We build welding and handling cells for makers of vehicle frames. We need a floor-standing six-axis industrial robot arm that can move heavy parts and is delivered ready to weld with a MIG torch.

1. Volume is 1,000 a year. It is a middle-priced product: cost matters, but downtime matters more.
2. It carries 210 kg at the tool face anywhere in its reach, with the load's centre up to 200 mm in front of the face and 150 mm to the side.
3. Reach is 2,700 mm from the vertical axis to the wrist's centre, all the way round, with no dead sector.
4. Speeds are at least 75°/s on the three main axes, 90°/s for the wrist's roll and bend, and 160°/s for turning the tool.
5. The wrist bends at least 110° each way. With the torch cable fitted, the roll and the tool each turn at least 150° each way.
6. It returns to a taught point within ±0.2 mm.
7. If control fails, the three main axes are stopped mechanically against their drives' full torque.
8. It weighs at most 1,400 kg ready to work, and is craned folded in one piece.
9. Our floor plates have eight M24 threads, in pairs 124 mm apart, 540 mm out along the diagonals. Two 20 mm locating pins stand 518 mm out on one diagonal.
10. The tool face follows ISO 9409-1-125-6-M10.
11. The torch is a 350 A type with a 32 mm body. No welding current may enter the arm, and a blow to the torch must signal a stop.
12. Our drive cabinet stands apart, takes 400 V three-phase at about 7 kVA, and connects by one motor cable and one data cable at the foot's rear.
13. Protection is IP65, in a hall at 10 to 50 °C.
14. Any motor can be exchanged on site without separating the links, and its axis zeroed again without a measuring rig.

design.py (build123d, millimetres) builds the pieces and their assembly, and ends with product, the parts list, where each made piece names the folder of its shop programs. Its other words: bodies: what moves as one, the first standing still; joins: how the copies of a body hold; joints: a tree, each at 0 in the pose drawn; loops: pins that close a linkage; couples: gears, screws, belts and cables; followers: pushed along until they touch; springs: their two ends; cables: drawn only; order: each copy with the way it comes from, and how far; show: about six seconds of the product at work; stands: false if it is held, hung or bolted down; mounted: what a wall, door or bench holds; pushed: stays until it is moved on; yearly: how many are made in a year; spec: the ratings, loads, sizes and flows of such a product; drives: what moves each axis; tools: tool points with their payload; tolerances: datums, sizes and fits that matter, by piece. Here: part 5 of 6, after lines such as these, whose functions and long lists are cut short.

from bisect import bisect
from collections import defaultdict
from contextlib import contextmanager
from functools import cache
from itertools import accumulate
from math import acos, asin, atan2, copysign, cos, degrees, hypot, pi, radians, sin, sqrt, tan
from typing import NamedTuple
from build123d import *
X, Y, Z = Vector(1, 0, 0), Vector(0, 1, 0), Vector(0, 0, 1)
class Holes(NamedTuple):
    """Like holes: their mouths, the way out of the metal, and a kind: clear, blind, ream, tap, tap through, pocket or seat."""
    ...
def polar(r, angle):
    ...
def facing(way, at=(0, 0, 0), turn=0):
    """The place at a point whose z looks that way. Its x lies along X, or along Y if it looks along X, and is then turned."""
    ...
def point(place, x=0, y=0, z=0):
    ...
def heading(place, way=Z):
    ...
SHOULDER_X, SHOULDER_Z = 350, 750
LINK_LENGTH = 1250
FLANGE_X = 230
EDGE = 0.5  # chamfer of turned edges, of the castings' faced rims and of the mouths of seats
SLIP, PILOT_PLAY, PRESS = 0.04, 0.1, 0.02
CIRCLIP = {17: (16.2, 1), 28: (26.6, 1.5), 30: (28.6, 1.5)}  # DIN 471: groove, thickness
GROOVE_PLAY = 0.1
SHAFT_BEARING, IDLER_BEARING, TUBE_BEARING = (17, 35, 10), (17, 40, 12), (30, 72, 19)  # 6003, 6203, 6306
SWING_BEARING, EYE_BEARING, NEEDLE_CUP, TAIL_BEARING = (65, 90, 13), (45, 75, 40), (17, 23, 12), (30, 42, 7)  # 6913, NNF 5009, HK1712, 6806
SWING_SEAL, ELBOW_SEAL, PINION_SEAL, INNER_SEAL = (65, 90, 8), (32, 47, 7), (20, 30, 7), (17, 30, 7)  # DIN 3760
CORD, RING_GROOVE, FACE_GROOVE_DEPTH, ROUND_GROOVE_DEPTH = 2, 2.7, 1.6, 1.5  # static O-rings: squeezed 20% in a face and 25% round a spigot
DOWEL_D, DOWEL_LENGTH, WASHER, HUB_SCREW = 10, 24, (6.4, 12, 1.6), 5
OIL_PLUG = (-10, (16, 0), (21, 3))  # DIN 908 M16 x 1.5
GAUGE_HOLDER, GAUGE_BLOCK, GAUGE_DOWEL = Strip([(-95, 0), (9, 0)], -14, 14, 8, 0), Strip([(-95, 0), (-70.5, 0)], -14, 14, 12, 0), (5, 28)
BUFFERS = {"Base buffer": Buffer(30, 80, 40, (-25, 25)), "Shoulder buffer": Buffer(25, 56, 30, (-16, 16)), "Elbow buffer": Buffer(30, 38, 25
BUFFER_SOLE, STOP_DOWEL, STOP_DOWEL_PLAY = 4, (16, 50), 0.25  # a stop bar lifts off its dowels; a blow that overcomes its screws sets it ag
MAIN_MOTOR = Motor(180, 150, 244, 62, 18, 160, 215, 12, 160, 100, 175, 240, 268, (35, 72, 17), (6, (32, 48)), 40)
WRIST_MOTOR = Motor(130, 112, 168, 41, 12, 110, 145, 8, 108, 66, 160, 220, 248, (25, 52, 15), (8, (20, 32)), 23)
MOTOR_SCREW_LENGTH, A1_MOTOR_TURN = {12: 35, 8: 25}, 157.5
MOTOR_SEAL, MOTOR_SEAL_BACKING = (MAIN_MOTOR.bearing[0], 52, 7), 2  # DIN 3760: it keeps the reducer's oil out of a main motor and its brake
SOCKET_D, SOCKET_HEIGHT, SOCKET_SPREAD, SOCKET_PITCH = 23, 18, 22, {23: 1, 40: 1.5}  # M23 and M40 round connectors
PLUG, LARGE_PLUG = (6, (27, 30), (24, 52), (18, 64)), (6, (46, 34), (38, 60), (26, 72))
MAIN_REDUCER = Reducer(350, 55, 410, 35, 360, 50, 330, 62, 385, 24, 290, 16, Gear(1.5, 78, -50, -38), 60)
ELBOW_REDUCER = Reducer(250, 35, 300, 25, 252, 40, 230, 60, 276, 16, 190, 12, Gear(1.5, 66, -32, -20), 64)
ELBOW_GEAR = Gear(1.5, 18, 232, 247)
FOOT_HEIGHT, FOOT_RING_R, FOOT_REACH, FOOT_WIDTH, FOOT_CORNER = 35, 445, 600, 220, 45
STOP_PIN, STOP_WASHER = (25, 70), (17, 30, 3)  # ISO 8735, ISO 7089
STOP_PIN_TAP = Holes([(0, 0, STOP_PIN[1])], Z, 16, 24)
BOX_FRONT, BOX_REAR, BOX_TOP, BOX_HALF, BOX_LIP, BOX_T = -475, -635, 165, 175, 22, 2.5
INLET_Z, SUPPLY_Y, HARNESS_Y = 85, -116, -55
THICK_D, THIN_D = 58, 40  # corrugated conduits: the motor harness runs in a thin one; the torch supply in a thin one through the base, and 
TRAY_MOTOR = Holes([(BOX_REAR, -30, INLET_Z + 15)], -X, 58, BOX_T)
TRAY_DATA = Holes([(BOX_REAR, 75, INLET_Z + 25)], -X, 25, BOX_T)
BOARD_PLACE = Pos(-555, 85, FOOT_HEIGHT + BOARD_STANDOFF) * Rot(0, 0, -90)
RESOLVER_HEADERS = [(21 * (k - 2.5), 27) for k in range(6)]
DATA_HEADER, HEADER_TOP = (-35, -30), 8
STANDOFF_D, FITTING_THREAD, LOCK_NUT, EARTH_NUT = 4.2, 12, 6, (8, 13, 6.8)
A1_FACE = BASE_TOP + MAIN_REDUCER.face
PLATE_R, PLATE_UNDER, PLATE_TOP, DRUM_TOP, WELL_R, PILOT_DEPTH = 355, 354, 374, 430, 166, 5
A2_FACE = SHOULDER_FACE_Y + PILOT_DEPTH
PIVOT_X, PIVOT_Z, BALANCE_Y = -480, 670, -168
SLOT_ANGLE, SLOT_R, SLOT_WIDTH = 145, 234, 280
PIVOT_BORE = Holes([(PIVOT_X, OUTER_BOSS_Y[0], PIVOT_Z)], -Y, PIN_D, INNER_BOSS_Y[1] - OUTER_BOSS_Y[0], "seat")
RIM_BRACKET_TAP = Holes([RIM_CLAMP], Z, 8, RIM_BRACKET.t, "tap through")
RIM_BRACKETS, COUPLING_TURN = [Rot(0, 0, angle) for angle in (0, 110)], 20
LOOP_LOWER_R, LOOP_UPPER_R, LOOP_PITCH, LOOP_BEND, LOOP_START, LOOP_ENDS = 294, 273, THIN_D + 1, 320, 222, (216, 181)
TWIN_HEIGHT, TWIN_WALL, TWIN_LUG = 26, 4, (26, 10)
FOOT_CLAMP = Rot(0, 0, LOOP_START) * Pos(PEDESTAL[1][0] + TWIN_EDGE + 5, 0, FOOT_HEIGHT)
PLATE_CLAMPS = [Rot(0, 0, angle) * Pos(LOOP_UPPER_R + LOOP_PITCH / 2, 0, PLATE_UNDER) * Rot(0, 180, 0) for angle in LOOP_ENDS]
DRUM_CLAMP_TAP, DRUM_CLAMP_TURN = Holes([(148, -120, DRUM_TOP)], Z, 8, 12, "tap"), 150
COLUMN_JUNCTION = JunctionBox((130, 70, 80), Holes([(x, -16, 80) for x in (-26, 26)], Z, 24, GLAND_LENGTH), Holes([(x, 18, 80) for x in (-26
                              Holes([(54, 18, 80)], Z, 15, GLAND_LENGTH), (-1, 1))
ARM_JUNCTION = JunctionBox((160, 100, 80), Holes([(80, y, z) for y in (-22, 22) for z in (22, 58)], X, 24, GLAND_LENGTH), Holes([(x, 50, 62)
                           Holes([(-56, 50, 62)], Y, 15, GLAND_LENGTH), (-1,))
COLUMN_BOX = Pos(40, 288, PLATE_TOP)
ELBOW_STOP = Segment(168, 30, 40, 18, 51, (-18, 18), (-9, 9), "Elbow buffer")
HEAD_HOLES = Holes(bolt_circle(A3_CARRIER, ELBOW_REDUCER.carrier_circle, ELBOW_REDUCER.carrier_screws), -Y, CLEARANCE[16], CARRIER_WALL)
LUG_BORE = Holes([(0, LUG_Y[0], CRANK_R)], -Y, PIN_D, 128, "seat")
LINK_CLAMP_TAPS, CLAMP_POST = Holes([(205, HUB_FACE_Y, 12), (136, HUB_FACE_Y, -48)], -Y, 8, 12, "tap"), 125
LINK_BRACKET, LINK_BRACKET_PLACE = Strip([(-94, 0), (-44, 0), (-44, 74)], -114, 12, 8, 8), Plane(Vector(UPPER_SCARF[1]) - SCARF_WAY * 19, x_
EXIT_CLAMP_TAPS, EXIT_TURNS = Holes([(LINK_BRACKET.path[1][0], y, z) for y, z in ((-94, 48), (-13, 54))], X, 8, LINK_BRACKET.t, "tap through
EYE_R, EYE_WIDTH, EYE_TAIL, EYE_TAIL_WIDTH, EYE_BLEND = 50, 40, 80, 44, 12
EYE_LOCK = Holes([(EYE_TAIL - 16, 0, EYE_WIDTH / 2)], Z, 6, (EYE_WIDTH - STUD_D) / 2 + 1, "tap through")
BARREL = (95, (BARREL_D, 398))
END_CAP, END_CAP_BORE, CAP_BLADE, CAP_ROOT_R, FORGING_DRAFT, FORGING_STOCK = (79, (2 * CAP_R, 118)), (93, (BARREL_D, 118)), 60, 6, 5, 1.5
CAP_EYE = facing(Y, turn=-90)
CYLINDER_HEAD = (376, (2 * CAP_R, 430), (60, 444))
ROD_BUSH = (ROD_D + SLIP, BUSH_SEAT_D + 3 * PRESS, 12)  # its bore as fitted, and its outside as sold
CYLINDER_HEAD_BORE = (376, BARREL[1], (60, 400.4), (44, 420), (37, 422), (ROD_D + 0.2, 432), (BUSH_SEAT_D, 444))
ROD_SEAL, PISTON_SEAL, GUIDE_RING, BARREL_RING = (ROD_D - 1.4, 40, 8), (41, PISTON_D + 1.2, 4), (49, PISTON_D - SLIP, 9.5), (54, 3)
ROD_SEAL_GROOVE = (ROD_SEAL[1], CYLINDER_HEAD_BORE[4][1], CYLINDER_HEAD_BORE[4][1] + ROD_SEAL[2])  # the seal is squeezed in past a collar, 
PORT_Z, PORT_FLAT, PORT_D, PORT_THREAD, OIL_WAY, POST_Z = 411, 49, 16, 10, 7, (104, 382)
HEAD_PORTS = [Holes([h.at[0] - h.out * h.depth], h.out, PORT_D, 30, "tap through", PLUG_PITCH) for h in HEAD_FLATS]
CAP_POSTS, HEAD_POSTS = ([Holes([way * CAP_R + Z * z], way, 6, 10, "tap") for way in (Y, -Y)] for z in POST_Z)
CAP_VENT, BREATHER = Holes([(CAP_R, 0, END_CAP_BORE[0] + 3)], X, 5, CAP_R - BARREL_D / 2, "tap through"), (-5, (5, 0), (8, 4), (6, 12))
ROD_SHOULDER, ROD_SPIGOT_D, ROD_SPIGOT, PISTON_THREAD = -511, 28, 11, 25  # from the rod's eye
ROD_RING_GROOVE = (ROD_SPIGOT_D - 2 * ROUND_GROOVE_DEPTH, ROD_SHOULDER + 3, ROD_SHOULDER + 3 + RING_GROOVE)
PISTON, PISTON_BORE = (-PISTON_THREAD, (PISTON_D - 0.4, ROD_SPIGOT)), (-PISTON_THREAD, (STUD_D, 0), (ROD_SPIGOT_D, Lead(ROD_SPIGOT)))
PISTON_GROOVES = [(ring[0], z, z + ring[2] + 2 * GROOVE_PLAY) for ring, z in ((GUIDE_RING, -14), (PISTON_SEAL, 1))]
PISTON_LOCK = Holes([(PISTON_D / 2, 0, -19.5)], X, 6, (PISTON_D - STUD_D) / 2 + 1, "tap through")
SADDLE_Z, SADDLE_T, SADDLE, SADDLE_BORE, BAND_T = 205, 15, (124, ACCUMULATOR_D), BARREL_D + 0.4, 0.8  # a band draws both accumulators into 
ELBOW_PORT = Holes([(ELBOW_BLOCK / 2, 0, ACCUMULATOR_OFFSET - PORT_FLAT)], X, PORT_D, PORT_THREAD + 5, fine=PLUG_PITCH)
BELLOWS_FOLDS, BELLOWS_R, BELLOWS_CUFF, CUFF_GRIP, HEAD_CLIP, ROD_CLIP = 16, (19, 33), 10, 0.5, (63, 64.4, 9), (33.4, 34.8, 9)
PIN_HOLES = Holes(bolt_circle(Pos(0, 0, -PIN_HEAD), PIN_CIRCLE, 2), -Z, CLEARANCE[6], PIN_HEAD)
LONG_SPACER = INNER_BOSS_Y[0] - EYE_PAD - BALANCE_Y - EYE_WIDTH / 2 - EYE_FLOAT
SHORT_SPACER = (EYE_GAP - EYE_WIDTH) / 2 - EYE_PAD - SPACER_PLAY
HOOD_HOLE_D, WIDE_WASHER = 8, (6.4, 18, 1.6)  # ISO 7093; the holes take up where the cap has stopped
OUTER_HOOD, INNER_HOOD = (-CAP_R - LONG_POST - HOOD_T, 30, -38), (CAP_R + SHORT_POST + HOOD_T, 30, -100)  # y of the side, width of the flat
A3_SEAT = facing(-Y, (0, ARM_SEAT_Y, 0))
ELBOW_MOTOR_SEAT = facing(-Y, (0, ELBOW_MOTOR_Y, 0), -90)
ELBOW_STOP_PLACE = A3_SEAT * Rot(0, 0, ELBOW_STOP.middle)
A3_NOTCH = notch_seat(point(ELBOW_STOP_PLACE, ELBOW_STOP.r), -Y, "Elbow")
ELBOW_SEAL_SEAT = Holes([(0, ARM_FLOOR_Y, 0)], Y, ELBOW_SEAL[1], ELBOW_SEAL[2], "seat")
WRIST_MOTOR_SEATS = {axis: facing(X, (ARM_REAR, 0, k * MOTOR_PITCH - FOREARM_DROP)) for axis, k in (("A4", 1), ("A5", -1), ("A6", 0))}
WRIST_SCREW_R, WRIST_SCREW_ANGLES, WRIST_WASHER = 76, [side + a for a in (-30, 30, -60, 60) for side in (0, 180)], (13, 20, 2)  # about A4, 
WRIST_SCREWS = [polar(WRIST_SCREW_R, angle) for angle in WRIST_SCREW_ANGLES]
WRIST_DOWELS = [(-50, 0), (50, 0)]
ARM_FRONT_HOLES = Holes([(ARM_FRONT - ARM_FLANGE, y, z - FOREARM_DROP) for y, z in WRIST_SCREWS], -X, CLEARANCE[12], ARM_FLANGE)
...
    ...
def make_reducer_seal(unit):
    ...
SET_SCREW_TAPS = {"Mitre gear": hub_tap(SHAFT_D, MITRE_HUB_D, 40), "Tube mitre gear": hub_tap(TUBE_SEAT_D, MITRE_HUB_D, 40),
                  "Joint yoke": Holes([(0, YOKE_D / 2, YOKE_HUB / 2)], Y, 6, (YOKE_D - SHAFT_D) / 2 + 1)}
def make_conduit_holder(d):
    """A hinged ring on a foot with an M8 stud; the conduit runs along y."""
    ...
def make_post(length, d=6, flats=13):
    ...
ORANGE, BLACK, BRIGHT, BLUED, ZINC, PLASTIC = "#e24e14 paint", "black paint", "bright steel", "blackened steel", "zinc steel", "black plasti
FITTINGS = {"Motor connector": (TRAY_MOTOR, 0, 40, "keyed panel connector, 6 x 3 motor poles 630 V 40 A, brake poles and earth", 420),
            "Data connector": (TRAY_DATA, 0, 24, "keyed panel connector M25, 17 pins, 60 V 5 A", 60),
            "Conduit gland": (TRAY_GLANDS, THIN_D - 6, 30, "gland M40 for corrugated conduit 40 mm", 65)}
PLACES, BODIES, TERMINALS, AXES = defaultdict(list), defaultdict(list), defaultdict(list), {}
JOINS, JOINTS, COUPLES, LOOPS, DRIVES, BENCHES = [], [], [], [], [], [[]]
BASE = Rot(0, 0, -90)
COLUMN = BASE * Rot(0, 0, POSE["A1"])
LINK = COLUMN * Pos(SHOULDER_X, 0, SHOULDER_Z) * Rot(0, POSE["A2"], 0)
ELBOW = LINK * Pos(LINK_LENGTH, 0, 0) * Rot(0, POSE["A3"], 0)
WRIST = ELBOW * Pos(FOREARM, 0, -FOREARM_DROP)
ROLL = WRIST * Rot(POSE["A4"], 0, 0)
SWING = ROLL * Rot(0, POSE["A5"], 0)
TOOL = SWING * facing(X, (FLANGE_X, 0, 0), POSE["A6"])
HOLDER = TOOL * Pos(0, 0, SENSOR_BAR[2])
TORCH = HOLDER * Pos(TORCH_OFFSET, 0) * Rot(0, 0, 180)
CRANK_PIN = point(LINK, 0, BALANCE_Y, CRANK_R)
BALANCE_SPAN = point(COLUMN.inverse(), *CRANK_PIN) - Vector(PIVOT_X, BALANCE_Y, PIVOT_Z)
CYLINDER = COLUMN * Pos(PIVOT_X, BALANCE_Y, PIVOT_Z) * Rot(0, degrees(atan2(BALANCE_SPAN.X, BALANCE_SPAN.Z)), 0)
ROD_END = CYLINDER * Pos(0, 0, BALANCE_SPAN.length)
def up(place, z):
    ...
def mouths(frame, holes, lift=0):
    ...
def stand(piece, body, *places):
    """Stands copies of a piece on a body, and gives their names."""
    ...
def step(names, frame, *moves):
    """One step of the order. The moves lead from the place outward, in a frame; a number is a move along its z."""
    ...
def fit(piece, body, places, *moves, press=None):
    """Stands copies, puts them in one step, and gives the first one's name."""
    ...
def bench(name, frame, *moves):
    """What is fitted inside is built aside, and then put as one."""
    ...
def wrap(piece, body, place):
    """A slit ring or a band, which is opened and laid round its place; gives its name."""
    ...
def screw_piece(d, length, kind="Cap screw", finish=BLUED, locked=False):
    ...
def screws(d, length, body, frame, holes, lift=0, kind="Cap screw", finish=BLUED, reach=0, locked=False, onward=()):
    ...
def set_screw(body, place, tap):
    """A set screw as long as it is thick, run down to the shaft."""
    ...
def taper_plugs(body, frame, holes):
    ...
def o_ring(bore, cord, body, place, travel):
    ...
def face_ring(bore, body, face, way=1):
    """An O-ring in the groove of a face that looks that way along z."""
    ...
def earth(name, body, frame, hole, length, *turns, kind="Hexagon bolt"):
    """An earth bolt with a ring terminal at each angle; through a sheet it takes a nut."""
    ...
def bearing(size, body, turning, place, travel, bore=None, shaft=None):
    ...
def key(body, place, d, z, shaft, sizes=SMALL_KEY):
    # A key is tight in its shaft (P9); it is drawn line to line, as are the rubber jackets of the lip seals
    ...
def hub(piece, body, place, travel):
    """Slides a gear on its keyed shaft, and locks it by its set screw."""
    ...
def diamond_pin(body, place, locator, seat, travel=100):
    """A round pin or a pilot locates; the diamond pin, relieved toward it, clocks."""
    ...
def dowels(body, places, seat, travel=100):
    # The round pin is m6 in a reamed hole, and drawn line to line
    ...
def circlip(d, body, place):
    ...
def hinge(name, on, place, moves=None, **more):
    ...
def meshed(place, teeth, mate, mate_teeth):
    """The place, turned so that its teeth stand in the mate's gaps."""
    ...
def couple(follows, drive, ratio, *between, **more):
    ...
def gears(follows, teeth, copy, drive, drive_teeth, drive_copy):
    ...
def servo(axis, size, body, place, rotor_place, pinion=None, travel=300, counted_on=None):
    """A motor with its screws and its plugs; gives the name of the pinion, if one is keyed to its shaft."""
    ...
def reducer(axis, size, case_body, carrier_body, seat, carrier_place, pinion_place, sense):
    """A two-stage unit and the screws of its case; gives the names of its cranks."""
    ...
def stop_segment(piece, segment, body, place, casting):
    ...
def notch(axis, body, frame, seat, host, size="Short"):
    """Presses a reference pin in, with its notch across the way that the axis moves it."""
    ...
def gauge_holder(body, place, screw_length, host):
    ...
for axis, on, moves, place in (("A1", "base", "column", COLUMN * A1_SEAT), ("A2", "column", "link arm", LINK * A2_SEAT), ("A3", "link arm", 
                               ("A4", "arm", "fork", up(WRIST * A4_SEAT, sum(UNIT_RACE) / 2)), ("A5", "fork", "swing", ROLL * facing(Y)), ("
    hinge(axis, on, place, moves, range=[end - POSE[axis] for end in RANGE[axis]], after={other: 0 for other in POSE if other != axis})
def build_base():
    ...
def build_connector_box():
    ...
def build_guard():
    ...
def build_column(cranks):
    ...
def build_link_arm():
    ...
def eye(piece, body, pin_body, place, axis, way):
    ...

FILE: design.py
def build_counterbalance():
    piston, rod_eye = up(ROD_END, ROD_SHOULDER), ROD_END * facing(Y, turn=90)
    with bench("counterbalance", CYLINDER, -900):
        head = fit("Cylinder head", "cylinder", CYLINDER)
        fit("Rod seal", "cylinder", up(CYLINDER, ROD_SEAL_GROOVE[1]), -80, press=head)
        fit("Rod bush", "cylinder", up(CYLINDER, CYLINDER_HEAD[-1][1] - ROD_BUSH[2]), 30, press=head)
        o_ring(*BARREL_RING, "cylinder", up(CYLINDER, (BARREL[-1][1] + CYLINDER_HEAD_BORE[2][1]) / 2), -60)
        fit("Cylinder barrel", "cylinder", CYLINDER, -60)  # both of its threads take thread lock
        fit("Accumulator saddle", "cylinder", up(CYLINDER, SADDLE_Z), -160)
        with bench("piston and rod", CYLINDER, -620):
            fit("Piston rod", "rod", ROD_END)
            o_ring(ROD_RING_GROOVE[0], CORD, "rod", up(ROD_END, sum(ROD_RING_GROOVE[1:]) / 2), -40)
            fit("Piston", "rod", piston, -60)
            set_screw("rod", piston, PISTON_LOCK)
            wrap("Guide ring", "rod", up(piston, PISTON_GROOVES[0][1] + GROOVE_PLAY))
            fit("Piston seal", "rod", up(piston, PISTON_GROOVES[1][1] + GROOVE_PLAY), 20)
        fit("Cap lock nut", "cylinder", up(CYLINDER, END_CAP[-1][1]), -60)
        eye("Cylinder cap", "cylinder", "column", CYLINDER, CAP_EYE, -60)
        fit("Breather", "cylinder", mouths(CYLINDER, CAP_VENT), 40)
        bellows = fit("Rod bellows", "cylinder", CYLINDER, 300)
        clip = wrap("Head hose clip", "cylinder", up(CYLINDER, CYLINDER_HEAD[1][1] + 2))
        wrap("Rod hose clip", "rod", up(ROD_END, -EYE_TAIL - ROD_CLIP[2]))
        JOINS.extend([bellows, other, "clamp"] for other in (head, clip))  # the second clip likewise clamps the small cuff to the rod, which moves
        eye("Cylinder eye", "rod", "link arm", rod_eye, Pos(), X * -60)
        set_screw("rod", rod_eye, EYE_LOCK)
        for port in HEAD_PORTS[:2]:
            elbow = CYLINDER * Plane(port.at[0], x_dir=-Z, z_dir=port.out).location
            fit("Port elbow", "cylinder", elbow)
            fit("Accumulator", "cylinder", mouths(elbow, ELBOW_PORT), PORT_THREAD + 2, Y * 120)
        band = wrap("Accumulator band clip", "cylinder", up(CYLINDER, SADDLE_Z))
        JOINS.extend([held, band, "clamp"] for held in ("Accumulator-1", "Accumulator-2", "Accumulator saddle-1"))
        fit("Pressure gauge", "cylinder", mouths(CYLINDER, HEAD_PORTS[2]))
        fit("Bursting disc", "cylinder", mouths(CYLINDER, HEAD_PORTS[3]))
        for size, half, shape, k in (("Short", "Inner hood", INNER_HOOD, 0), ("Long", "Outer hood", OUTER_HOOD, 1)):
            fit(f"{size} hood post", "cylinder", mouths(CYLINDER, CAP_POSTS[k]) + mouths(CYLINDER, HEAD_POSTS[k]))
            fit(half, "cylinder", CYLINDER, CAP_POSTS[k].out * 200)
            fit("Wide washer", "cylinder", mouths(CYLINDER, hood_holes(shape)), 20)
            screws(6, 12, "cylinder", CYLINDER, hood_holes(shape), WIDE_WASHER[2], "Button screw")
    for piece, size, body, frame, bore, length in (("Rear pin", "Long", "column", COLUMN, PIVOT_BORE, LONG_SPACER), ("Front pin", "Short", "link arm", LINK, LUG_BORE, SHORT_SPACER)):
        place = frame * facing(Y, bore.at[0])
        middle = up(place, BALANCE_Y - bore.at[0][1])
        fit(f"{size} spacer", body, [up(middle, -EYE_WIDTH / 2 - length), up(middle, EYE_WIDTH / 2)], X * -100)
        fit(piece, body, place, -bore.depth - 20)
        screws(6, 16, body, place, PIN_HOLES)
    hinge("cylinder", "column", CYLINDER * facing(Y))
    JOINTS.append({"name": "rod", "type": "slide", "on": "cylinder", "moves": "rod", "at": list(piston.position), "axis": list(heading(CYLINDER)),
                   "range": [z - ROD_SHOULDER - BALANCE_SPAN.length for z in (BARREL[0] - PISTON[0], BARREL[-1][1])]})
    LOOPS.append({"between": ["rod", "link arm"], "at": list(CRANK_PIN), "axis": list(heading(LINK, Y))})


def build_arm():
    seat = ELBOW * A3_SEAT
    with bench("arm", ELBOW, Y * 300):
        arm = fit("Arm housing", "arm", ELBOW)
        fit("Elbow seal", "arm", mouths(ELBOW, ELBOW_SEAL_SEAT, -ELBOW_SEAL[2]), 260, press=arm)
        for holes in (ARM_TOOLING, REAR_TOOLING):
            taper_plugs("arm", ELBOW, holes)
        cranks = reducer("A3", "Elbow reducer", "arm", "link arm", seat, LINK * Pos(LINK_LENGTH, 0) * A3_SEAT, A3_MOTOR, -1)
        notch("A3", "arm", ELBOW, A3_NOTCH, arm, "Elbow")
        stop_segment("Elbow stop", ELBOW_STOP, "arm", ELBOW * ELBOW_STOP_PLACE, arm)
        fit("Oil plug", "arm", mouths(ELBOW, ARM_PLUG))
    screws(16, 60, "link arm", LINK, HEAD_HOLES)
    build_wrist()
    pinion = servo("A3", "Main motor", "arm", A3_MOTOR, A3_MOTOR, "Elbow pinion")
    # The A3 motor rides on the reducer's case, which adds one turn to each turn of the axis; that turn is counted into the gears' ratio
    couple("A3 rotor", "A3 crank 1", -ELBOW_REDUCER.wheel.teeth / ELBOW_GEAR.teeth - 1 / ELBOW_REDUCER.pins, pinion, cranks[0])
    fit("Arm bracket", "arm", ELBOW)
    screws(8, 20, "arm", ELBOW, ARM_BRACKET_HOLES, locked=True)
    first, last = mouths(ELBOW, THICK_CLAMP_TAPS)
    step(stand("Relief holder", "arm", first) + stand("Conduit ferrule", "arm", first * facing(Y, (0, CLAMP_WIDTH / 2, holder_height(THICK_D)))), first, 100)
    fit("Large conduit holder", "arm", last)
    fit("Small conduit holder", "arm", mouths(ELBOW, THIN_CLAMP_TAP))
    fit("Wire feeder", "arm", ELBOW * FEEDER_SEAT)
    screws(8, 20, "arm", ELBOW * FEEDER_SEAT, FEEDER_HOLES, locked=True)
    fit("Arm junction box", "arm", ELBOW * ARM_BOX)
    screws(6, 12, "arm", ELBOW * ARM_BOX, ARM_JUNCTION.holes, reach=ARM_JUNCTION.size[2], locked=True)
    earth("arm", "arm", ELBOW, ARM_EARTH, 16, 0)


def keyed_through(wheel, shaft, place, d, z):
    LOOPS.append({"between": [wheel, shaft], "at": list(point(place, d / 2, 0, z)), "axis": list(heading(place))})


def cartridge(on, body, seat, place, piece="Bevel shaft", mitre_body=None):
    """A mitre gear on its shaft, in two bearings and a flanged sleeve; gives the names of shaft and gear."""
    fit("Cartridge shim", on, up(seat, CHEEK_FLOOR))
    with bench(f"{body} cartridge", seat, 150):
        shaft = fit(piece, body, place)
        rings = bearing("Bearing 6003", on, body, up(seat, BEARING_STATIONS[0]), -60, shaft=shaft)
        sleeve = fit("Shaft cartridge", on, seat, 160, press=rings[0])
        bearing("Bearing 6003", on, body, up(seat, BEARING_STATIONS[1]), 100, sleeve, shaft)
        key(body, place, SHAFT_D, MITRE_KEY, shaft)
        mitre = hub("Mitre gear", mitre_body or body, place, -60)
        o_ring(CARTRIDGE_D - 2 * ROUND_GROOVE_DEPTH, CORD, on, up(seat, CARTRIDGE_RING_Z), -90)
    screws(5, 12, on, seat, CARTRIDGE_HOLES, locked=True)
    hinge(body, on, seat)
    return shaft, mitre


def cheek_gear(piece, body, place, shaft):
    key(body, place, SHAFT_D, GEAR_KEY, shaft)
    name = fit(piece, body, up(place, GEAR_SEAT))
    circlip(SHAFT_D, body, up(place, GEAR_END))
    return name


def cheek_train(side, mitre_place):
    """The places of the gears in one cheek, each in mesh with the last: pinion, idlers, wheel."""
    places, teeth = [meshed(ROLL * cheek_place(side, CHEEKS[side]), MITRE_TEETH, mitre_place, MITRE_TEETH)], CHEEK_PINION.teeth
    for x, gear in [(x, IDLER) for x in IDLER_X[::-1] if x > CHEEKS[side]] + [(0, CHEEK_WHEEL)]:
        places.append(meshed(ROLL * cheek_place(side, x), gear.teeth, places[-1], teeth))
        teeth = gear.teeth
    return places


def close_cheek(axis, side, places, first_shaft, last_shaft):
    """Fits the gears of one cheek, couples them from the wheel back to the pinion, and screws the cover on."""
    driver = f"{axis} cross shaft", CHEEK_WHEEL.teeth, cheek_gear("Cheek wheel", f"{axis} cross shaft", places[-1], last_shaft)
    for k, place in enumerate(places[-2:0:-1], 1):
        body = f"{axis} idler {k}"
        pin = fit("Idler pin", "fork", place)
        screws(6, 35, "fork", place, Holes([(0, 0, IDLER_SCREW_SEAT)], Z, 6, 0), locked=True)  # the thread lock also seals its hole
        with bench(body, place, 60):
            idler = fit("Idler gear", body, up(place, GEAR_SEAT))
            bearing("Bearing 6203", body, "fork", up(place, IDLER_SEAT), 40, idler, pin)
            fit("Bore circlip", body, up(place, GEAR_END), 40)
        circlip(SHAFT_D, "fork", up(place, GEAR_END))
        hinge(body, "fork", up(place, GEAR_KEY))
        gears(body, IDLER.teeth, idler, *driver)
        driver = body, IDLER.teeth, idler
    gears(f"{axis} bevel shaft", CHEEK_PINION.teeth, cheek_gear("Cheek pinion", f"{axis} bevel shaft", places[0], first_shaft), *driver)
    size, rim = "Long" if side == BEND_SIDE else "Short", ROLL * cheek_place(side, 0, CHEEK_RIM)
    fit(f"{size} cover seal", "fork", up(rim, -COVER_GROOVE_DEPTH / 2))
    fit(f"{size} wrist cover", "fork", rim)
    screws(6, 20, "fork", rim, cover_holes(CHEEKS[side])[1], COVER_SCREW_SEAT - COVER_HEIGHT, finish=ORANGE)
    taper_plugs("fork", rim, COVER_PORTS)


def wrist_reducer(carrier_body, sleeve_body, seat, carrier_place, sleeve_place, ring):
    parts = stand("Wrist reducer case", "swing", seat) + stand("Wrist reducer carrier", carrier_body, carrier_place) + stand("Wrist reducer sleeve", sleeve_body, sleeve_place)
    with bench(f"{carrier_body} reducer", seat, 100):
        step(parts, seat, 100)
        face_ring(WRIST_RING, "swing", seat, -1)
        face_ring(ring, carrier_body, up(seat, WRIST_FACE))
    screws(8, 60, "swing", seat, WRIST_CASE_HOLES, -WRIST_CASE_SINKS.depth)
    return parts


def drive_line(axis):
    """The places of a drive shaft at its front and rear joints, each looking along it, and the place of its motor's rotor."""
    near, far = WRIST.inverse() * up(SLEEVES[axis], JOINT_CENTRE), point(WRIST.inverse() * ELBOW * WRIST_MOTOR_SEATS[axis], z=YOKE_LIFT + JOINT_CENTRE)
    run = far - near.position
    front = WRIST * Plane(near.position, x_dir=run.cross(heading(near, X)), z_dir=run).location
    return front, up(front, run.length) * Rot(180, 0, 0), up(WRIST * Pos(run) * near * Rot(180, 0, 0), -YOKE_LIFT - JOINT_CENTRE)


def shaft_yoke(end):
    return up(end, JOINT_CENTRE) * Rot(180, 0, 0)


def shaft_body(axis):
    """A6's line is straight, so its joints don't rock, and its drive shaft turns as one with the inner shaft."""
    return "A6 input" if axis == "A6" else f"{axis} drive shaft"


def universal_joint(axis, body, place, end, travel, splined=False):
    """The yoke of a wrist input or a motor, the cross, and the drive shaft's yoke. The cross hinges in the front one, and the rear one's ears close the chain."""
    shaft, centre = shaft_body(axis), Plane(end.position, x_dir=heading(place, X), z_dir=heading(place, X).cross(heading(end, X))).location
    cross = shaft if axis == "A6" else f"{axis} {'rear' if splined else 'front'} cross"
    parts = stand("Splined joint yoke" if splined else "Joint yoke", body, place) + stand("Joint cross", cross, centre) + stand("Joint yoke", shaft, shaft_yoke(end))
    step(parts, end if splined else place, travel)
    (front, pivot, _), (rear, trunnions, yoke) = [(body, X, parts[0]), (shaft, Y, parts[2])][::-1 if splined else 1]
    if cross != shaft:
        hinge(cross, front, centre * facing(pivot))
        LOOPS.append({"between": [cross, rear], "at": list(centre.position), "axis": list(heading(centre, trunnions))})
        if not splined:
            hinge(shaft, "arm", end)  # the shaft turns about the line through its two crosses, which stands still in the arm
    if front != rear:
        couple(rear, front, -1 if splined else 1, yoke, parts[1])  # between its joints a shaft leads and lags by 0.2 degrees

def build_wrist_core():
    """The fork with the tube and the inner shaft, the A4 reducer and the input housing; gives the names of the two mitre gears."""
    axis = WRIST * facing(X)
    fork = fit("Wrist fork", "fork", ROLL)
    with bench("wrist core", axis, -250):
        tube = fit("Bend tube", "A5 tube", axis)
        fit("Needle bearing", "A5 tube", up(axis, TUBE_NOSE - NEEDLE_CUP[2]), press=tube)
        key("A5 tube", axis, TUBE_SEAT_D, TUBE_KEYS[1], tube)
        tube_mitre = hub("Tube mitre gear", "A5 tube", TUBE_MITRE, -100)
        bearing("Bearing 6306", "fork", "A5 tube", up(axis, A4_FACE), -160, fork, tube)
        circlip(TUBE_BEARING[0], "A5 tube", WRIST * facing(-X, (A4_FACE, 0, 0)))
        inner = fit("Inner shaft", "A6 input", axis, 340)
        circlip(SHAFT_D, "A6 input", up(axis, FLANGE_APEX - MITRE_BACK - CIRCLIP[SHAFT_D][1]))
        key("A6 input", axis, SHAFT_D, INNER_KEYS[1], inner)
        inner_mitre = hub("Mitre gear", "A6 input", INNER_MITRE, -60)
    seat, carrier = WRIST * A4_SEAT, ROLL * A4_SEAT
    unit = stand("Roll reducer case", "arm", seat) + stand("Roll reducer carrier", "fork", carrier) + stand("Roll reducer sleeve", "A4 wheel", seat)
    with bench("A4 reducer", seat, -250):
        step(unit, seat, -250)
        # This bearing carries the tube beside its wheel, and floats on it. While it is pressed in, the sleeve stands on an anvil that passes the carrier's bore.
        bearing("Bearing 6806", "A4 wheel", "A5 tube", up(seat, ROLL_WHEEL.start), -60, unit[2])
        taper_plugs("arm", seat, ROLL_FILLER)
        o_ring(ROLL_PILOT_D - 2 * ROUND_GROOVE_DEPTH, CORD, "arm", up(seat, -ROLL_PILOT / 2), -40)
        face_ring(ROLL_CARRIER_RING, "fork", up(axis, A4_FACE))
    screws(10, 80, "fork", carrier, ROLL_CARRIER_HOLES)
    wheel_place = WRIST * facing(-X, (TUBE_WHEEL_X, 0, 0))
    key("A5 tube", axis, TUBE_SEAT_D, TUBE_KEYS[0], tube)
    wheel = fit("Tube wheel", "A5 wheel", wheel_place, 120)
    circlip(TUBE_SEAT_D, "A5 tube", up(wheel_place, TUBE_GEAR.end))
    for name, on, place in (("A4 wheel", "arm", seat), ("A5 tube", "fork", TUBE_MITRE), ("A5 wheel", "arm", wheel_place), ("A6 input", "fork", INNER_MITRE)):
        hinge(name, on, place)
    couple("A4 wheel", "A4", -ROLL_RATIO, unit[2], unit[1], unit=True)
    keyed_through("A5 wheel", "A5 tube", axis, TUBE_SEAT_D, TUBE_KEYS[0])
    circlip(SHAFT_D, "A6 input", WRIST * facing(-X, (GEAR_ROOM_FLOOR + CIRCLIP[SHAFT_D][1], 0, 0)))  # with the bearing behind it, it takes the mitre gear's thrust
    bearing("Bearing 6003", "arm", "A6 input", up(axis, GEAR_ROOM_FLOOR - SHAFT_BEARING[2]), -100, "Wrist input housing-1", inner)
    shafts = {"A6": inner}
    with bench("wrist input", axis, -200):
        housing = fit("Wrist input housing", "arm", WRIST)
        for name, mate, flip in (("A4", unit[2], 0), ("A5", wheel, 180)):
            body, place = f"{name} input", INPUTS[name]
            with bench(f"{name} pinion shaft", place, 160):
                shafts[name] = fit("Pinion shaft", body, place)
                bearing("Bearing 6003", "arm", body, up(place, GEAR_ROOM_FLOOR - SHAFT_BEARING[2]), 100, housing, shafts[name])
            key(body, place, SHAFT_D, PINION_X, shafts[name])
            pinion = fit("Wrist pinion", body, up(place, PINION_X) * Rot(flip, 0, 0), -100 if flip else 100)
            circlip(SHAFT_D, body, up(place, PINION_X + WRIST_PINION[-1][1]))
            hinge(body, "arm", SLEEVES[name])
            gears(body, WRIST_GEAR.teeth, pinion, f"{name} wheel", ROLL_WHEEL.teeth, mate)
    for k, floor in enumerate(mouths(WRIST, HOUSING_SINKS, -HOUSING_SINKS.depth), 1):
        with bench(f"A4 case screw {k}", floor, 135):
            fit(screw_piece(8, 80), "arm", up(floor, ROLL_WASHER[2]))
            fit("Roll washer", "arm", floor, -85)
    for name, place in INPUTS.items():  # the seals pass the keyways on a fitting sleeve
        fit("Inner shaft seal" if name == "A6" else "Pinion shaft seal", "arm", up(SLEEVES[name], -SHAFT_BEARING[2] - HOUSING_SEAL_SEATS.depth), 60, press=housing)
        bearing("Sealed bearing 6003", "arm", f"{name} input", up(place, HOUSING_REAR), -60, housing, shafts[name])
        key(f"{name} input", place, SHAFT_D, SLEEVE_KEY_X, shafts[name])
        universal_joint(name, f"{name} input", SLEEVES[name], drive_line(name)[0], 100)
        set_screw(f"{name} input", SLEEVES[name], SET_SCREW_TAPS["Joint yoke"])
    dowels("arm", mouths(WRIST, HOUSING_DOWELS, -DOWEL_LENGTH / 2), housing)
    fit("Oil plug", "arm", mouths(WRIST, HOUSING_PLUG))
    notch("A4", "fork", ROLL, A4_NOTCH, fork, "Roll")
    fit("Gauge block", "arm", up(WRIST * A4_HOLDER, -GAUGE_BLOCK.t), 30)
    gauge_holder("arm", WRIST * A4_HOLDER, 30, housing)
    return tube_mitre, inner_mitre


def build_wrist():
    bend, turn_train = cheek_train(BEND_SIDE, TUBE_MITRE), cheek_train(-BEND_SIDE, INNER_MITRE)
    nose = meshed(SWING * facing(X), MITRE_TEETH, turn_train[-1], MITRE_TEETH)
    driven, trunnion = ROLL * cheek_place(BEND_SIDE), ROLL * cheek_place(-BEND_SIDE)
    first_shafts = {}
    with bench("wrist", WRIST, X * 300):
        for axis, side, train, body, mate in zip(("A5", "A6"), (BEND_SIDE, -BEND_SIDE), (bend, turn_train), ("A5 tube", "A6 input"), build_wrist_core()):
            first_shafts[axis], mitre = cartridge("fork", f"{axis} bevel shaft", ROLL * cheek_place(side, CHEEKS[side]), train[0])
            gears(body, MITRE_TEETH, mate, f"{axis} bevel shaft", MITRE_TEETH, mitre)
        with bench("swing housing", SWING, X * 250):
            swing = fit("Swing housing", "swing", SWING)
            notch("A5", "swing", SWING, A5_NOTCH, swing)
            for tap, _ in BARREL_PORTS + NOSE_PORTS:
                taper_plugs("swing", SWING, tap)
            bearing("Bearing 6913", "swing", "fork", up(trunnion, SWING_HALF - SWING_BEARING_SEAT.depth), 60, swing)
            fit("Swing seal", "swing", up(trunnion, SWING_HALF - SWING_SEAL[2] - EDGE), press=swing)
            flange_shaft, nose_mitre = cartridge("swing", "A6 flange shaft", SWING * facing(X), nose, "Flange shaft")
            circlip(SHAFT_D, "A6 flange shaft", up(nose, GEAR_SEAT))
            key("A6 flange shaft", nose, SHAFT_D, FLANGE_SHAFT_KEY, flange_shaft)
            a6 = wrist_reducer("flange", "A6 flange shaft", SWING * A6_SEAT, up(TOOL, NOSE_X - FLANGE_X), up(nose, NOSE_X), FLANGE_RING)
            a5 = wrist_reducer("fork", "A5 cross shaft", SWING * A5_SEAT, ROLL * A5_SEAT, up(bend[-1], CHEEK_SEAT - WRIST_FACE), WRIST_RING)
        dowels("fork", [up(driven * Pos(p), CHEEK_SEAT + DOWEL_LENGTH / 2) * Rot(180, 0, 0) for p in carrier_points(Pos(), True)], "Wrist fork-1", -100)
        screws(10, 30, "fork", ROLL * A5_SEAT, WRIST_CARRIER_TAPS, CHEEK_FLOOR - CHEEK_SEAT, locked=True)
        with bench("bend shaft", driven, 120):
            bend_shaft = fit("Bend shaft", "A5 cross shaft", bend[-1])
            key("A5 cross shaft", bend[-1], SHAFT_D, BEND_SHAFT_KEY, bend_shaft)
        circlip(SHAFT_D, "A5 cross shaft", up(bend[-1], BEND_SHAFT_CLIP) * Rot(180, 0, 0))
        cross_shaft, cross_mitre = cartridge("fork", "A6 cross shaft", trunnion, turn_train[-1], mitre_body="A6 cross mitre")
        hinge("A5 cross shaft", "fork", up(driven, BEND_SHAFT_KEY))
        hinge("A6 cross mitre", "swing", trunnion)
        couple("A5 cross shaft", "A5", BEND_SIDE * (WRIST_RATIO + 1), a5[2], a5[0], unit=True)
        couple("A6 flange shaft", "A6", -WRIST_RATIO, a6[2], a6[1], unit=True)
        gears("A6 cross mitre", MITRE_TEETH, cross_mitre, "A6 flange shaft", MITRE_TEETH, nose_mitre)
        keyed_through("A6 cross shaft", "A6 cross mitre", turn_train[-1], SHAFT_D, MITRE_KEY)
        close_cheek("A5", BEND_SIDE, bend, first_shafts["A5"], bend_shaft)
        close_cheek("A6", -BEND_SIDE, turn_train, first_shafts["A6"], cross_shaft)
        for tap, filler in zip(PAD_TAPS, FILLERS):
            fit("Wrist buffer", "fork", mouths(ROLL, tap), 20)
            taper_plugs("fork", ROLL, filler)
        fit("Gauge cartridge", "fork", mouths(ROLL, A5_GAUGE[0]))
        with bench("tool flange", TOOL, 100):
            flange = fit("Tool flange", "flange", TOOL)
            diamond_pin("flange", mouths(TOOL, FLANGE_DOWELS, FLANGE_BACK + DOWEL_LENGTH / 2)[0] * Rot(180, 0, 0), TOOL, flange)
        screws(10, 30, "flange", TOOL, FLANGE_HOLES, -FLANGE_SINKS.depth, locked=True)
        notch("A6", "flange", TOOL, A6_NOTCH, flange)
        gauge_holder("swing", SWING * A6_HOLDER, 20, swing)
    for k, (seat, (y, z)) in enumerate(zip(mouths(ELBOW, ARM_FRONT_HOLES), WRIST_SCREWS), 1):  # each comes in by the hand hole, behind the yokes; 85 N m
        with bench(f"wrist screw {k}", ELBOW, X * -120, Vector(0, WRIST_DOWELS[1][0] - y, -z), X * 42, Y * 100):
            fit(screw_piece(12, 55, locked=True), "arm", up(seat, WRIST_WASHER[2]))
            fit("Wrist washer", "arm", seat, -60)
    taper_plugs("arm", ELBOW, KEY_HOLES)


def build_wrist_drives():
    for axis, seat in WRIST_MOTOR_SEATS.items():
        body, motor, (front, rear, rotor) = shaft_body(axis), ELBOW * seat, drive_line(axis)
        with bench(f"{axis} drive shaft", front, 40, heading(front.inverse() * motor, -Z) * 210, STRAIGHT_SPAN):
            shaft = fit("Straight drive shaft" if axis == "A6" else "Slanted drive shaft", body, front)
            for end in (front, rear):
                key(body, end, SHAFT_D, DRIVE_SHAFT_KEY, shaft)
            universal_joint(axis, f"{axis} rotor", up(rotor, YOKE_LIFT), rear, -60, splined=True)
            set_screw(body, shaft_yoke(rear), SET_SCREW_TAPS["Joint yoke"])
        set_screw(body, shaft_yoke(front), SET_SCREW_TAPS["Joint yoke"])  # through the hand hole
        fit("Shaft guide", "arm", motor, -100, press="Arm housing-1")
        link = "fork" if axis == "A6" else "arm"
        servo(axis, "Wrist motor", "arm", motor, rotor, counted_on=link)
    fit("Hand hole cap", "arm", mouths(ELBOW, HAND_HOLE), 20, press="Arm housing-1")


def build_tool():
    diamond_pin("flange", mouths(TOOL, FLANGE_PIN, -DOWEL_LENGTH / 2)[0], TOOL, "Tool flange-1")
    fit("Tool adapter", "flange", TOOL)
    fit("Adapter washer", "flange", mouths(TOOL, ADAPTER_SINKS, -ADAPTER_SINKS.depth), 30)
    screws(10, 20, "flange", TOOL, ADAPTER_HOLES, ADAPTER_WASHER[2] - ADAPTER_SINKS.depth, locked=True)
    fit("Clocking pin", "flange", mouths(TOOL, ADAPTER_CLOCK, -ADAPTER_CLOCK.depth), press="Tool adapter-1")
    fit("Collision sensor", "flange", TOOL)
    screws(5, 16, "flange", TOOL, SENSOR_HOLES, locked=True)
    with bench("torch holder", HOLDER, 100):
        holder = fit("Torch holder", "flange", HOLDER)
        for seat in (HOLDER_CLOCK, TORCH_CLOCK):
            fit("Clocking pin", "flange", mouths(HOLDER, seat, -seat.depth), press=holder)
    screws(5, 35, "flange", HOLDER, HOLDER_HOLES)
    fit("Welding torch", "flange", TORCH)
    screws(8, 10, "flange", HOLDER, HOLDER_TAPS, -SLIP / 2, "Set screw", locked=True)


A1_MOTOR = COLUMN * facing(-Z, (0, 0, A1_FACE), -A1_MOTOR_TURN)
A2_MOTOR = COLUMN * facing(-Y, (SHOULDER_X, A2_FACE, SHOULDER_Z), 180)
A3_MOTOR = ELBOW * ELBOW_MOTOR_SEAT
DRUM_CLAMP = mouths(COLUMN, DRUM_CLAMP_TAP)[0] * Rot(0, 0, DRUM_CLAMP_TURN)
FRONT_CLAMP, COUPLING_CLAMP = (mouths(COLUMN * place, RIM_BRACKET_TAP)[0] * Rot(0, 0, 180 + turn) for place, turn in zip(RIM_BRACKETS, (0, COUPLING_TURN)))
COUPLING = COUPLING_CLAMP * facing(Y, (0, 0, holder_height(THICK_D)))
ENTRY_CLAMPS = [top * Rot(0, 0, -90) for top in mouths(LINK, LINK_CLAMP_TAPS, CLAMP_POST)]
EXIT_CLAMPS = [seat * Rot(0, 0, turn) for seat, turn in zip(mouths(LINK * LINK_BRACKET_PLACE, EXIT_CLAMP_TAPS), EXIT_TURNS)]
TUBE_MITRE, INNER_MITRE = (WRIST * facing(-X, (apex, 0, 0)) for apex in (BEND_APEX, FLANGE_APEX))
INPUTS = {axis: meshed(WRIST * facing(X, (0, 0, k * INPUT_OFFSET)), WRIST_GEAR.teeth, WRIST * A4_SEAT, ROLL_WHEEL.teeth) * Rot(0, 0, 360 * teeth / WRIST_GEAR.teeth)
          for axis, k, teeth in (("A4", 1, -4), ("A5", -1, 5))} | {"A6": WRIST * facing(X)}  # turned on by whole teeth until the yokes' set screws face the hand hole
SLEEVES = {axis: up(place, HOUSING_REAR) * Rot(180, 0, 0) for axis, place in INPUTS.items()}

build_column(build_base())
build_link_arm()
build_arm()
build_wrist_drives()
build_counterbalance()
build_connector_box()
build_guard()
build_tool()
for drive, earlier in zip(DRIVES[-2:], ("A4", "A5")):
    drive["with"] = earlier  # the A6 motor turns with A4 as well as with A5


# ---- Cables
# The controller stands in a cabinet of its own, with the main switch, the fuses, the six servo drives, the brake outputs and the two-channel stop circuit that cuts them.
# Rails   motor power  cabinet drives, 400 V three-phase, 40 A peak (A1 to A3), 16 A peak (A4 to A6)  by the motor connector
#         brakes       cabinet brake output, 24 V, 5 A in all                                          by the motor connector
#         logic        cabinet, 24 V, 0.3 A, to the resolver board, which makes 12, 5 and 3.3 V         by the data connector
#         welding      power source, 35 V, 350 A, with gas, the feeder's 42 V and the sensor's 24 V loop  by the supply gland
# A1, A2        motor and brake: power lead; resolver and thermistor: resolver lead; both from the column's junction box
# A3 to A6      the same two leads each, from the arm's junction box
# Both boxes hang on the thin conduit. In the connector box its power cores go to the motor connector, and its resolver cores to J1 to J6 of the board.
# Earth   from the motor connector to the tray's bolt; lid, base, column, link arm and arm each have a lead and a bolt of their own
# Wire feeder   the supply hose, which runs in the thick conduit; the wire comes to its rear coupling by a hose of its own from a drum overhead
# Torch, collision sensor   the torch cable from the feeder, and the sensor's lead from the torch; while they are fitted, programs keep A4 and A6 within half a turn
# Each conduit is drawn as one cable and holds many loose cores (the resolvers' in twisted, screened pairs)
CABLES = []
FRAMES = {"base": BASE, "column": COLUMN, "link arm": LINK, "arm": ELBOW, "flange": TORCH}
CONDUIT, POWER_LEAD, SIGNAL_LEAD, EARTH_LEAD = "black plastic", "#c8401c plastic", "green plastic", "#b8c820 plastic"


def along(body, *stations):
    """Stations in a body's frame: x, y, z and, where the cable is held, its direction."""
    return [(body, point(FRAMES[body], *at[:3]), heading(FRAMES[body], Vector(at[3])) if at[3:] else None) for at in stations]


def at_port(body, place, z, sense=1):
    return [(body, point(place, z=z), heading(place) * sense)]


def cable(d, finish, *runs):
    stations = [station for run in runs for station in run]
    chords = [b[1] - a[1] for a, b in zip(stations, stations[1:])]
    free = lambda k: chords[k - 1] / chords[k - 1].length ** 2 + chords[k] / chords[k].length ** 2
    CABLES.append({"d": d, "finish": finish, "through": [[body, list(at), list((free(k) if way is None else way).normalized())] for k, (body, at, way) in enumerate(stations)]})


def round_pedestal(r, angle, z, sense, climb=0):
    return *polar(r, angle), z, (*polar(sense, angle + 90), climb)


def held(body, clamp, height, x=0):
    """Straight through a holder, along its y."""
    return [(body, point(clamp, x, way * CLAMP_WIDTH / 2, height), heading(clamp, Y)) for way in (-1, 1)]


def base_loop(y, lane):
    """From a gland along the foot, up in the rolling bend, and back under the column's plate."""
    lower, upper, foot, top = LOOP_LOWER_R + lane * LOOP_PITCH, LOOP_UPPER_R + lane * LOOP_PITCH, FOOT_HEIGHT + TWIN_HEIGHT, PLATE_UNDER - TWIN_HEIGHT
    start, end = (Vector(*polar(r, LOOP_BEND), z) for r, z in ((lower, foot), (upper, top)))
    rise, aside = (end - start) / 2, (lane - 0.5) * LOOP_PITCH
    ahead = Vector(polar(rise.length, LOOP_BEND + 90))
    bend = [(*(start + rise * (1 - cos(t)) + ahead * sin(t)), ahead * cos(t) + rise * sin(t)) for t in (k * pi / 6 for k in range(7))]
    return (along("base", (BOX_FRONT + FITTINGS["Conduit gland"][2], y, INLET_Z, X)) + held("base", BASE * FOOT_CLAMP, TWIN_HEIGHT, aside)
            + along("base", round_pedestal(lower, 270, foot, 1), *bend, round_pedestal(upper, 270, top, -1))
            + [station for clamp in PLATE_CLAMPS for station in held("column", COLUMN * clamp * Rot(0, 0, 180), TWIN_HEIGHT, aside)])


THIN_IN_LINK = (300, -272, -48)  # where the link arm's earth lead branches off
THICK_HEIGHT, THIN_HEIGHT = holder_height(THICK_D), holder_height(THIN_D)
THICK_CLAMPS = mouths(ELBOW, THICK_CLAMP_TAPS)
CONDUIT_END = at_port("arm", THICK_CLAMPS[1] * facing(Y, (0, 0, THICK_HEIGHT)), CLAMP_WIDTH)


def glands(frame, pattern):
    return mouths(frame, pattern, pattern.depth)


def at_gland(body, frame, pattern, sense=1):
    return at_port(body, glands(frame, pattern)[0], 0, sense)


cable(THIN_D, CONDUIT, base_loop(HARNESS_Y, 0), along("column", round_pedestal(272, SLOT_ANGLE, 366, -1, 0.42)), at_gland("column", COLUMN * COLUMN_BOX, COLUMN_JUNCTION.conduits[0], -1))
cable(THIN_D, CONDUIT, base_loop(SUPPLY_Y, 1), along("column", round_pedestal(316, SLOT_ANGLE, 384, -1, 0.5)), at_port("column", COUPLING, REDUCING_COUPLING[0]))
# At the elbow both conduits arch over the link arm's head, and swing about A3 with 830 and 590 of free length. They bend to three diameters' radius or more
# from A3 -90 to 110, and to 2.2 at the end of its range. The thin one stands off the head, inside the thick one, for the sake of its bend
cable(THICK_D, CONDUIT, at_port("column", COUPLING, REDUCING_COUPLING[-1][1]), along("column", (145, 426, 428, (19, -7, 0)), (342, 255, 428, (9, -18, 0))), held("column", FRONT_CLAMP, THICK_HEIGHT),
      along("column", (417, -237, 418, (4, -19, 3)), (427, -395, 543, (-4, -6, 19))), along("link arm", (-9, -365, 17, (18, 8, -4))), held("link arm", ENTRY_CLAMPS[0], THICK_HEIGHT),
      along("link arm", (600, -312, 0), (893, -318, -2, X)), held("link arm", EXIT_CLAMPS[0], THICK_HEIGHT), along("link arm", (1131, -561, -65, (3, -13, -15))),
      along("arm", (278, -571, 68, (15, 11, 7)), (370, -393, 96, (3, 20, 0))), held("arm", THICK_CLAMPS[0], THICK_HEIGHT), CONDUIT_END)
cable(THIN_D, CONDUIT, at_gland("column", COLUMN * COLUMN_BOX, COLUMN_JUNCTION.conduits[1]), along("column", (257, 147, 470, (2, -20, 4)), (252, 34, 478, (-6, -20, 0))), held("column", DRUM_CLAMP, THIN_HEIGHT),
      along("column", (155, -277, 501, (11, -14, 8)), (273, -332, 592, (14, 0, 14))), along("link arm", (-12, -309, 17, (11, 4, -16))), held("link arm", ENTRY_CLAMPS[1], THIN_HEIGHT),
      along("link arm", THIN_IN_LINK, (600, -255, -30), (900, -260, 5, X)), held("link arm", EXIT_CLAMPS[1], THIN_HEIGHT), along("link arm", (1200, -462, -42, (2, -13, -15))),
      along("arm", (185, -479, 53, (17, 9, 5)), (274, -368, 72, (7, 19, 2))), held("arm", mouths(ELBOW, THIN_CLAMP_TAP)[0], THIN_HEIGHT), at_gland("arm", ELBOW * ARM_BOX, ARM_JUNCTION.conduits[0], -1))
cable(TORCH_CABLE_D, "black rubber", CONDUIT_END, along("arm", (390, 95, 168, Y)), at_gland("arm", ELBOW * FEEDER_SEAT, FEEDER_SUPPLY, -1))
cable(TORCH_CABLE_D, "black rubber", at_gland("arm", ELBOW * FEEDER_SEAT, FEEDER_OUTLET),
      along("arm", (630, 180, -95), (690, 190, -225), (775, 178, -293), (1080, 145, -262), (1238, 128, -95)), at_port("flange", TORCH, TORCH_BODY[0]))
cable(4, "black rubber", at_gland("flange", TOOL, SENSOR_SOCKET), at_port("flange", TORCH * facing(X, (0, 0, SENSOR_SOCKET.at[0][2] - SENSOR_BAR[2])), TORCH_D / 2 - 3, -1))


def motor_leads(body, place, motor, ports, routes):
    """The power lead and the resolver lead of one motor, each from its gland by its route to its plug."""
    plugs = (LARGE_PLUG if motor is MAIN_MOTOR else PLUG, PLUG)
    for port, route, socket, plug, d, finish in zip(ports, routes, motor_sockets(motor), plugs, (motor.screw + 1, 7), (POWER_LEAD, SIGNAL_LEAD)):
        cable(d, finish, at_port(body, port, 0), along(body, *route), at_port(body, place * socket, plug[-1][1], -1))


COLUMN_PORTS, ARM_PORTS = (list(zip(glands(frame, junction.power), glands(frame, junction.signal))) for frame, junction in ((COLUMN * COLUMN_BOX, COLUMN_JUNCTION), (ELBOW * ARM_BOX, ARM_JUNCTION)))
motor_leads("column", A1_MOTOR, MAIN_MOTOR, COLUMN_PORTS[0], ([(-20, 284, 660), (-85, 240, 742), (-170, 135, 625)], [(-40, 305, 660), (-135, 240, 748), (-200, 105, 625)]))
motor_leads("column", A2_MOTOR, MAIN_MOTOR, COLUMN_PORTS[1], ([(95, 272, 650)], [(85, 295, 680)]))
motor_leads("arm", A3_MOTOR, MAIN_MOTOR, ARM_PORTS[0], ([(270, 300, 60), (170, 345, -130), (50, 345, -225)], [(135, 225, 120), (135, 320, -110), (65, 326, -178)]))
for lane, (axis, ports) in enumerate(zip(("A4", "A5", "A6"), ARM_PORTS[1:])):
    seat, power, signal = WRIST_MOTOR_SEATS[axis], *((ELBOW.inverse() * port).position for port in ports)
    motor_leads("arm", ELBOW * seat, WRIST_MOTOR, ports,
                ([(power.X - 55, 300 - 16 * lane, power.Z + 8), (-150, 250 - 16 * lane, power.Z), (-320 + 9 * lane, 200, (power.Z + 5 * seat.position.Z) / 6 + SOCKET_SPREAD)],
                 [(0, signal.Y + 30, signal.Z), (-170, signal.Y + 55, signal.Z - 30 - 15 * lane), (-335 + 9 * lane, 175, (signal.Z + 5 * seat.position.Z) / 6 - SOCKET_SPREAD)]))

HARNESS_END = Vector(BOX_FRONT - FITTING_THREAD, HARNESS_Y, INLET_Z)
MOTOR_INLET, DATA_INLET = (mouths(BASE, hole)[0] for hole in (TRAY_MOTOR, TRAY_DATA))
cable(TORCH_CABLE_D, "black rubber", along("base", *((x, SUPPLY_Y, INLET_Z, X) for x in (BOX_REAR + FITTING_THREAD, BOX_FRONT - FITTING_THREAD))))
cable(20, POWER_LEAD, at_port("base", MOTOR_INLET, -FITTING_THREAD, -1), along("base", (*(HARNESS_END - Y * 6), X)))
cable(8, SIGNAL_LEAD, at_port("base", DATA_INLET, -FITTING_THREAD, -1), at_port("base", BASE * BOARD_PLACE * Pos(DATA_HEADER), HEADER_TOP, -1))
for k, header in enumerate(RESOLVER_HEADERS):
    cable(4, SIGNAL_LEAD, at_port("base", BASE * BOARD_PLACE * Pos(header), HEADER_TOP), along("base", (-527, -5, 104 - 5 * k, -Y), (*(HARNESS_END + Vector(0, *polar(14, 55 - 22 * k))), X)))


def earth_lead(body, start, route, end):
    cable(6, EARTH_LEAD, at_port(body, start, 0), along(body, *route), at_port(body, end, 0, -1))


earth_lead("base", TERMINALS["tray"][0], [(-607, 70, 142), (-585, 22, 132)], MOTOR_INLET * facing(-Z, (20, -10, -FITTING_THREAD)))
earth_lead("base", TERMINALS["tray"][1], [(-621, 90, 56), (-615, 30, 45)], TERMINALS["base"][0])
earth_lead("base", TERMINALS["tray"][2], [(-600, 162, 150), (-545, 160, 122), (-515, 130, 150)], TERMINALS["lid"][0])
earth_lead("column", glands(COLUMN * COLUMN_BOX, COLUMN_JUNCTION.earth)[0], [(115, 316, 497), (138, 322, 460), (146, 312, 395)], TERMINALS["column"][0])
earth_lead("link arm", LINK * facing(X, THIN_IN_LINK), [(450, -190, -28)], TERMINALS["link arm"][0])
earth_lead("arm", glands(ELBOW * ARM_BOX, ARM_JUNCTION.earth)[0], [(125, 66, 146), (75, 122, 118)], TERMINALS["arm"][0])

if __name__ == "__main__":
    assembly = Compound(children=[
        *[place * make_base_frame() for place in PLACES["Base frame"]],  # Base frame
        *[place * make_trailing_stop() for place in PLACES["Trailing stop"]],  # Trailing stop
        *[place * make_rotating_column() for place in PLACES["Rotating column"]],  # Rotating column
        *[place * make_input_pinion() for place in PLACES["Input pinion"]],  # Input pinion
        *[place * make_slot_cover() for place in PLACES["Slot cover"]],  # Slot cover
        *[place * make_rim_bracket() for place in PLACES["Rim bracket"]],  # Rim bracket
        *[place * make_shoulder_stop() for place in PLACES["Shoulder stop"]],  # Shoulder stop
        *[place * make_link_arm() for place in PLACES["Link arm"]],  # Link arm
        *[place * make_link_cover() for place in PLACES["Link cover"]],  # Link cover
        *[place * make_arm_housing() for place in PLACES["Arm housing"]],  # Arm housing
        *[place * make_elbow_stop() for place in PLACES["Elbow stop"]],  # Elbow stop
        *[place * make_wrist_fork() for place in PLACES["Wrist fork"]],  # Wrist fork
        *[place * make_bend_tube() for place in PLACES["Bend tube"]],  # Bend tube
        *[place * make_inner_shaft() for place in PLACES["Inner shaft"]],  # Inner shaft
        *[place * make_tube_wheel() for place in PLACES["Tube wheel"]],  # Tube wheel
        *[place * make_wrist_input_housing() for place in PLACES["Wrist input housing"]],  # Wrist input housing
        *[place * make_pinion_shaft() for place in PLACES["Pinion shaft"]],  # Pinion shaft
        *[place * make_wrist_pinion() for place in PLACES["Wrist pinion"]],  # Wrist pinion
        *[place * make_bevel_shaft() for place in PLACES["Bevel shaft"]],  # Bevel shaft
        *[place * make_shaft_cartridge() for place in PLACES["Shaft cartridge"]],  # Shaft cartridge
        *[place * make_swing_housing() for place in PLACES["Swing housing"]],  # Swing housing
        *[place * make_flange_shaft() for place in PLACES["Flange shaft"]],  # Flange shaft
        *[place * make_bend_shaft() for place in PLACES["Bend shaft"]],  # Bend shaft
        *[place * make_cheek_wheel() for place in PLACES["Cheek wheel"]],  # Cheek wheel
        *[place * make_idler_pin() for place in PLACES["Idler pin"]],  # Idler pin
        *[place * make_idler_gear() for place in PLACES["Idler gear"]],  # Idler gear
        *[place * make_cheek_pinion() for place in PLACES["Cheek pinion"]],  # Cheek pinion
        *[place * make_long_wrist_cover() for place in PLACES["Long wrist cover"]],  # Long wrist cover
        *[place * make_short_wrist_cover() for place in PLACES["Short wrist cover"]],  # Short wrist cover
        *[place * make_tool_flange() for place in PLACES["Tool flange"]],  # Tool flange
        *[place * make_elbow_pinion() for place in PLACES["Elbow pinion"]],  # Elbow pinion
        *[place * make_arm_bracket() for place in PLACES["Arm bracket"]],  # Arm bracket
        *[place * make_slanted_drive_shaft() for place in PLACES["Slanted drive shaft"]],  # Slanted drive shaft
        *[place * make_straight_drive_shaft() for place in PLACES["Straight drive shaft"]],  # Straight drive shaft
        *[place * make_cylinder_head() for place in PLACES["Cylinder head"]],  # Cylinder head
        *[place * make_cylinder_barrel() for place in PLACES["Cylinder barrel"]],  # Cylinder barrel
        *[place * make_piston_rod() for place in PLACES["Piston rod"]],  # Piston rod
        *[place * make_piston() for place in PLACES["Piston"]],  # Piston
        *[place * make_cylinder_cap() for place in PLACES["Cylinder cap"]],  # Cylinder cap
        *[place * make_cylinder_eye() for place in PLACES["Cylinder eye"]],  # Cylinder eye
        *[place * make_inner_hood() for place in PLACES["Inner hood"]],  # Inner hood
        *[place * make_outer_hood() for place in PLACES["Outer hood"]],  # Outer hood
        *[place * make_long_spacer() for place in PLACES["Long spacer"]],  # Long spacer
        *[place * make_rear_pin() for place in PLACES["Rear pin"]],  # Rear pin
        *[place * make_short_spacer() for place in PLACES["Short spacer"]],  # Short spacer
        *[place * make_front_pin() for place in PLACES["Front pin"]],  # Front pin
        *[place * make_connector_tray() for place in PLACES["Connector tray"]],  # Connector tray
        *[place * make_resolver_board() for place in PLACES["Resolver board"]],  # Resolver board
        *[place * make_connector_lid() for place in PLACES["Connector lid"]],  # Connector lid
        *[place * make_left_guard() for place in PLACES["Left guard"]],  # Left guard
        *[place * make_guard_strap() for place in PLACES["Guard strap"]],  # Guard strap
        *[place * make_right_guard() for place in PLACES["Right guard"]],  # Right guard
        *[place * make_tool_adapter() for place in PLACES["Tool adapter"]],  # Tool adapter
        *[place * make_torch_holder() for place in PLACES["Torch holder"]],  # Torch holder
        *[place * make_gauge_holder() for place in PLACES["Gauge holder"]],  # Gauge holder
        *[place * make_cartridge_shim() for place in PLACES["Cartridge shim"]],  # Cartridge shim
        *[place * make_shaft_guide() for place in PLACES["Shaft guide"]],  # Shaft guide
        *[place * make_post(CLAMP_POST, 8, 17) for place in PLACES["Holder post"]],  # Holder post
        *[place * make_ring(*FERRULE) for place in PLACES["Conduit ferrule"]],  # Conduit ferrule
        *[place * make_conduit_holder(THICK_D) for place in PLACES["Relief holder"]],  # Relief holder
        *[place * make_accumulator_saddle() for place in PLACES["Accumulator saddle"]],  # Accumulator saddle
        *[place * make_stud(OIL_PLUG, 8) for place in PLACES["Oil plug"]],  # Oil plug
        *[place * make_reducer_case(MAIN_REDUCER) for place in PLACES["Main reducer case"]],  # Main reducer case
        *[place * make_reducer_carrier(MAIN_REDUCER) for place in PLACES["Main reducer carrier"]],  # Main reducer carrier
        *[place * make_reducer_bearing(MAIN_REDUCER) for place in PLACES["Main reducer main bearing"]],  # Main reducer main bearing
        *[place * make_reducer_seal(MAIN_REDUCER) for place in PLACES["Main reducer seal"]],  # Main reducer seal
        *[place * make_reducer_crank(MAIN_REDUCER) for place in PLACES["Main reducer crank"]],  # Main reducer crank
        *[place * make_buffer(BUFFERS["Base buffer"]) for place in PLACES["Base buffer"]],  # Base buffer
        *[place * make_buffer(BUFFERS["Shoulder buffer"]) for place in PLACES["Shoulder buffer"]],  # Shoulder buffer
        *[place * make_buffer(BUFFERS["Elbow buffer"]) for place in PLACES["Elbow buffer"]],  # Elbow buffer
        *[place * turned((0, (STOP_PIN[0] + PRESS, STOP_PIN[1])), holes=[STOP_PIN_TAP]) for place in PLACES["Stop pin"]],  # Stop pin
        *[place * make_stud((0, (STOP_DOWEL[0] + PRESS, STOP_DOWEL[1]))) for place in PLACES["Stop dowel"]],  # Stop dowel
        *[place * make_stud((0, (TOOL_PIN[0] + PRESS, TOOL_PIN[1]))) for place in PLACES["Clocking pin"]],  # Clocking pin
        *[place * make_ring(*STOP_WASHER) for place in PLACES["Stop washer"]],  # Stop washer
        *[place * make_ring(*ADAPTER_WASHER) for place in PLACES["Adapter washer"]],  # Adapter washer
        *[place * make_motor_housing(MAIN_MOTOR) for place in PLACES["Main motor housing"]],  # Main motor housing
        *[place * make_motor_stator(MAIN_MOTOR) for place in PLACES["Main motor stator"]],  # Main motor stator
        *[place * make_motor_end_shield(MAIN_MOTOR) for place in PLACES["Main motor end shield"]],  # Main motor end shield
        *[place * make_motor_brake(MAIN_MOTOR) for place in PLACES["Main motor brake"]],  # Main motor brake
        *[place * make_motor_resolver(MAIN_MOTOR) for place in PLACES["Main motor resolver"]],  # Main motor resolver
        *[place * make_lip_seal(*MOTOR_SEAL) for place in PLACES["Main motor seal"]],  # Main motor seal
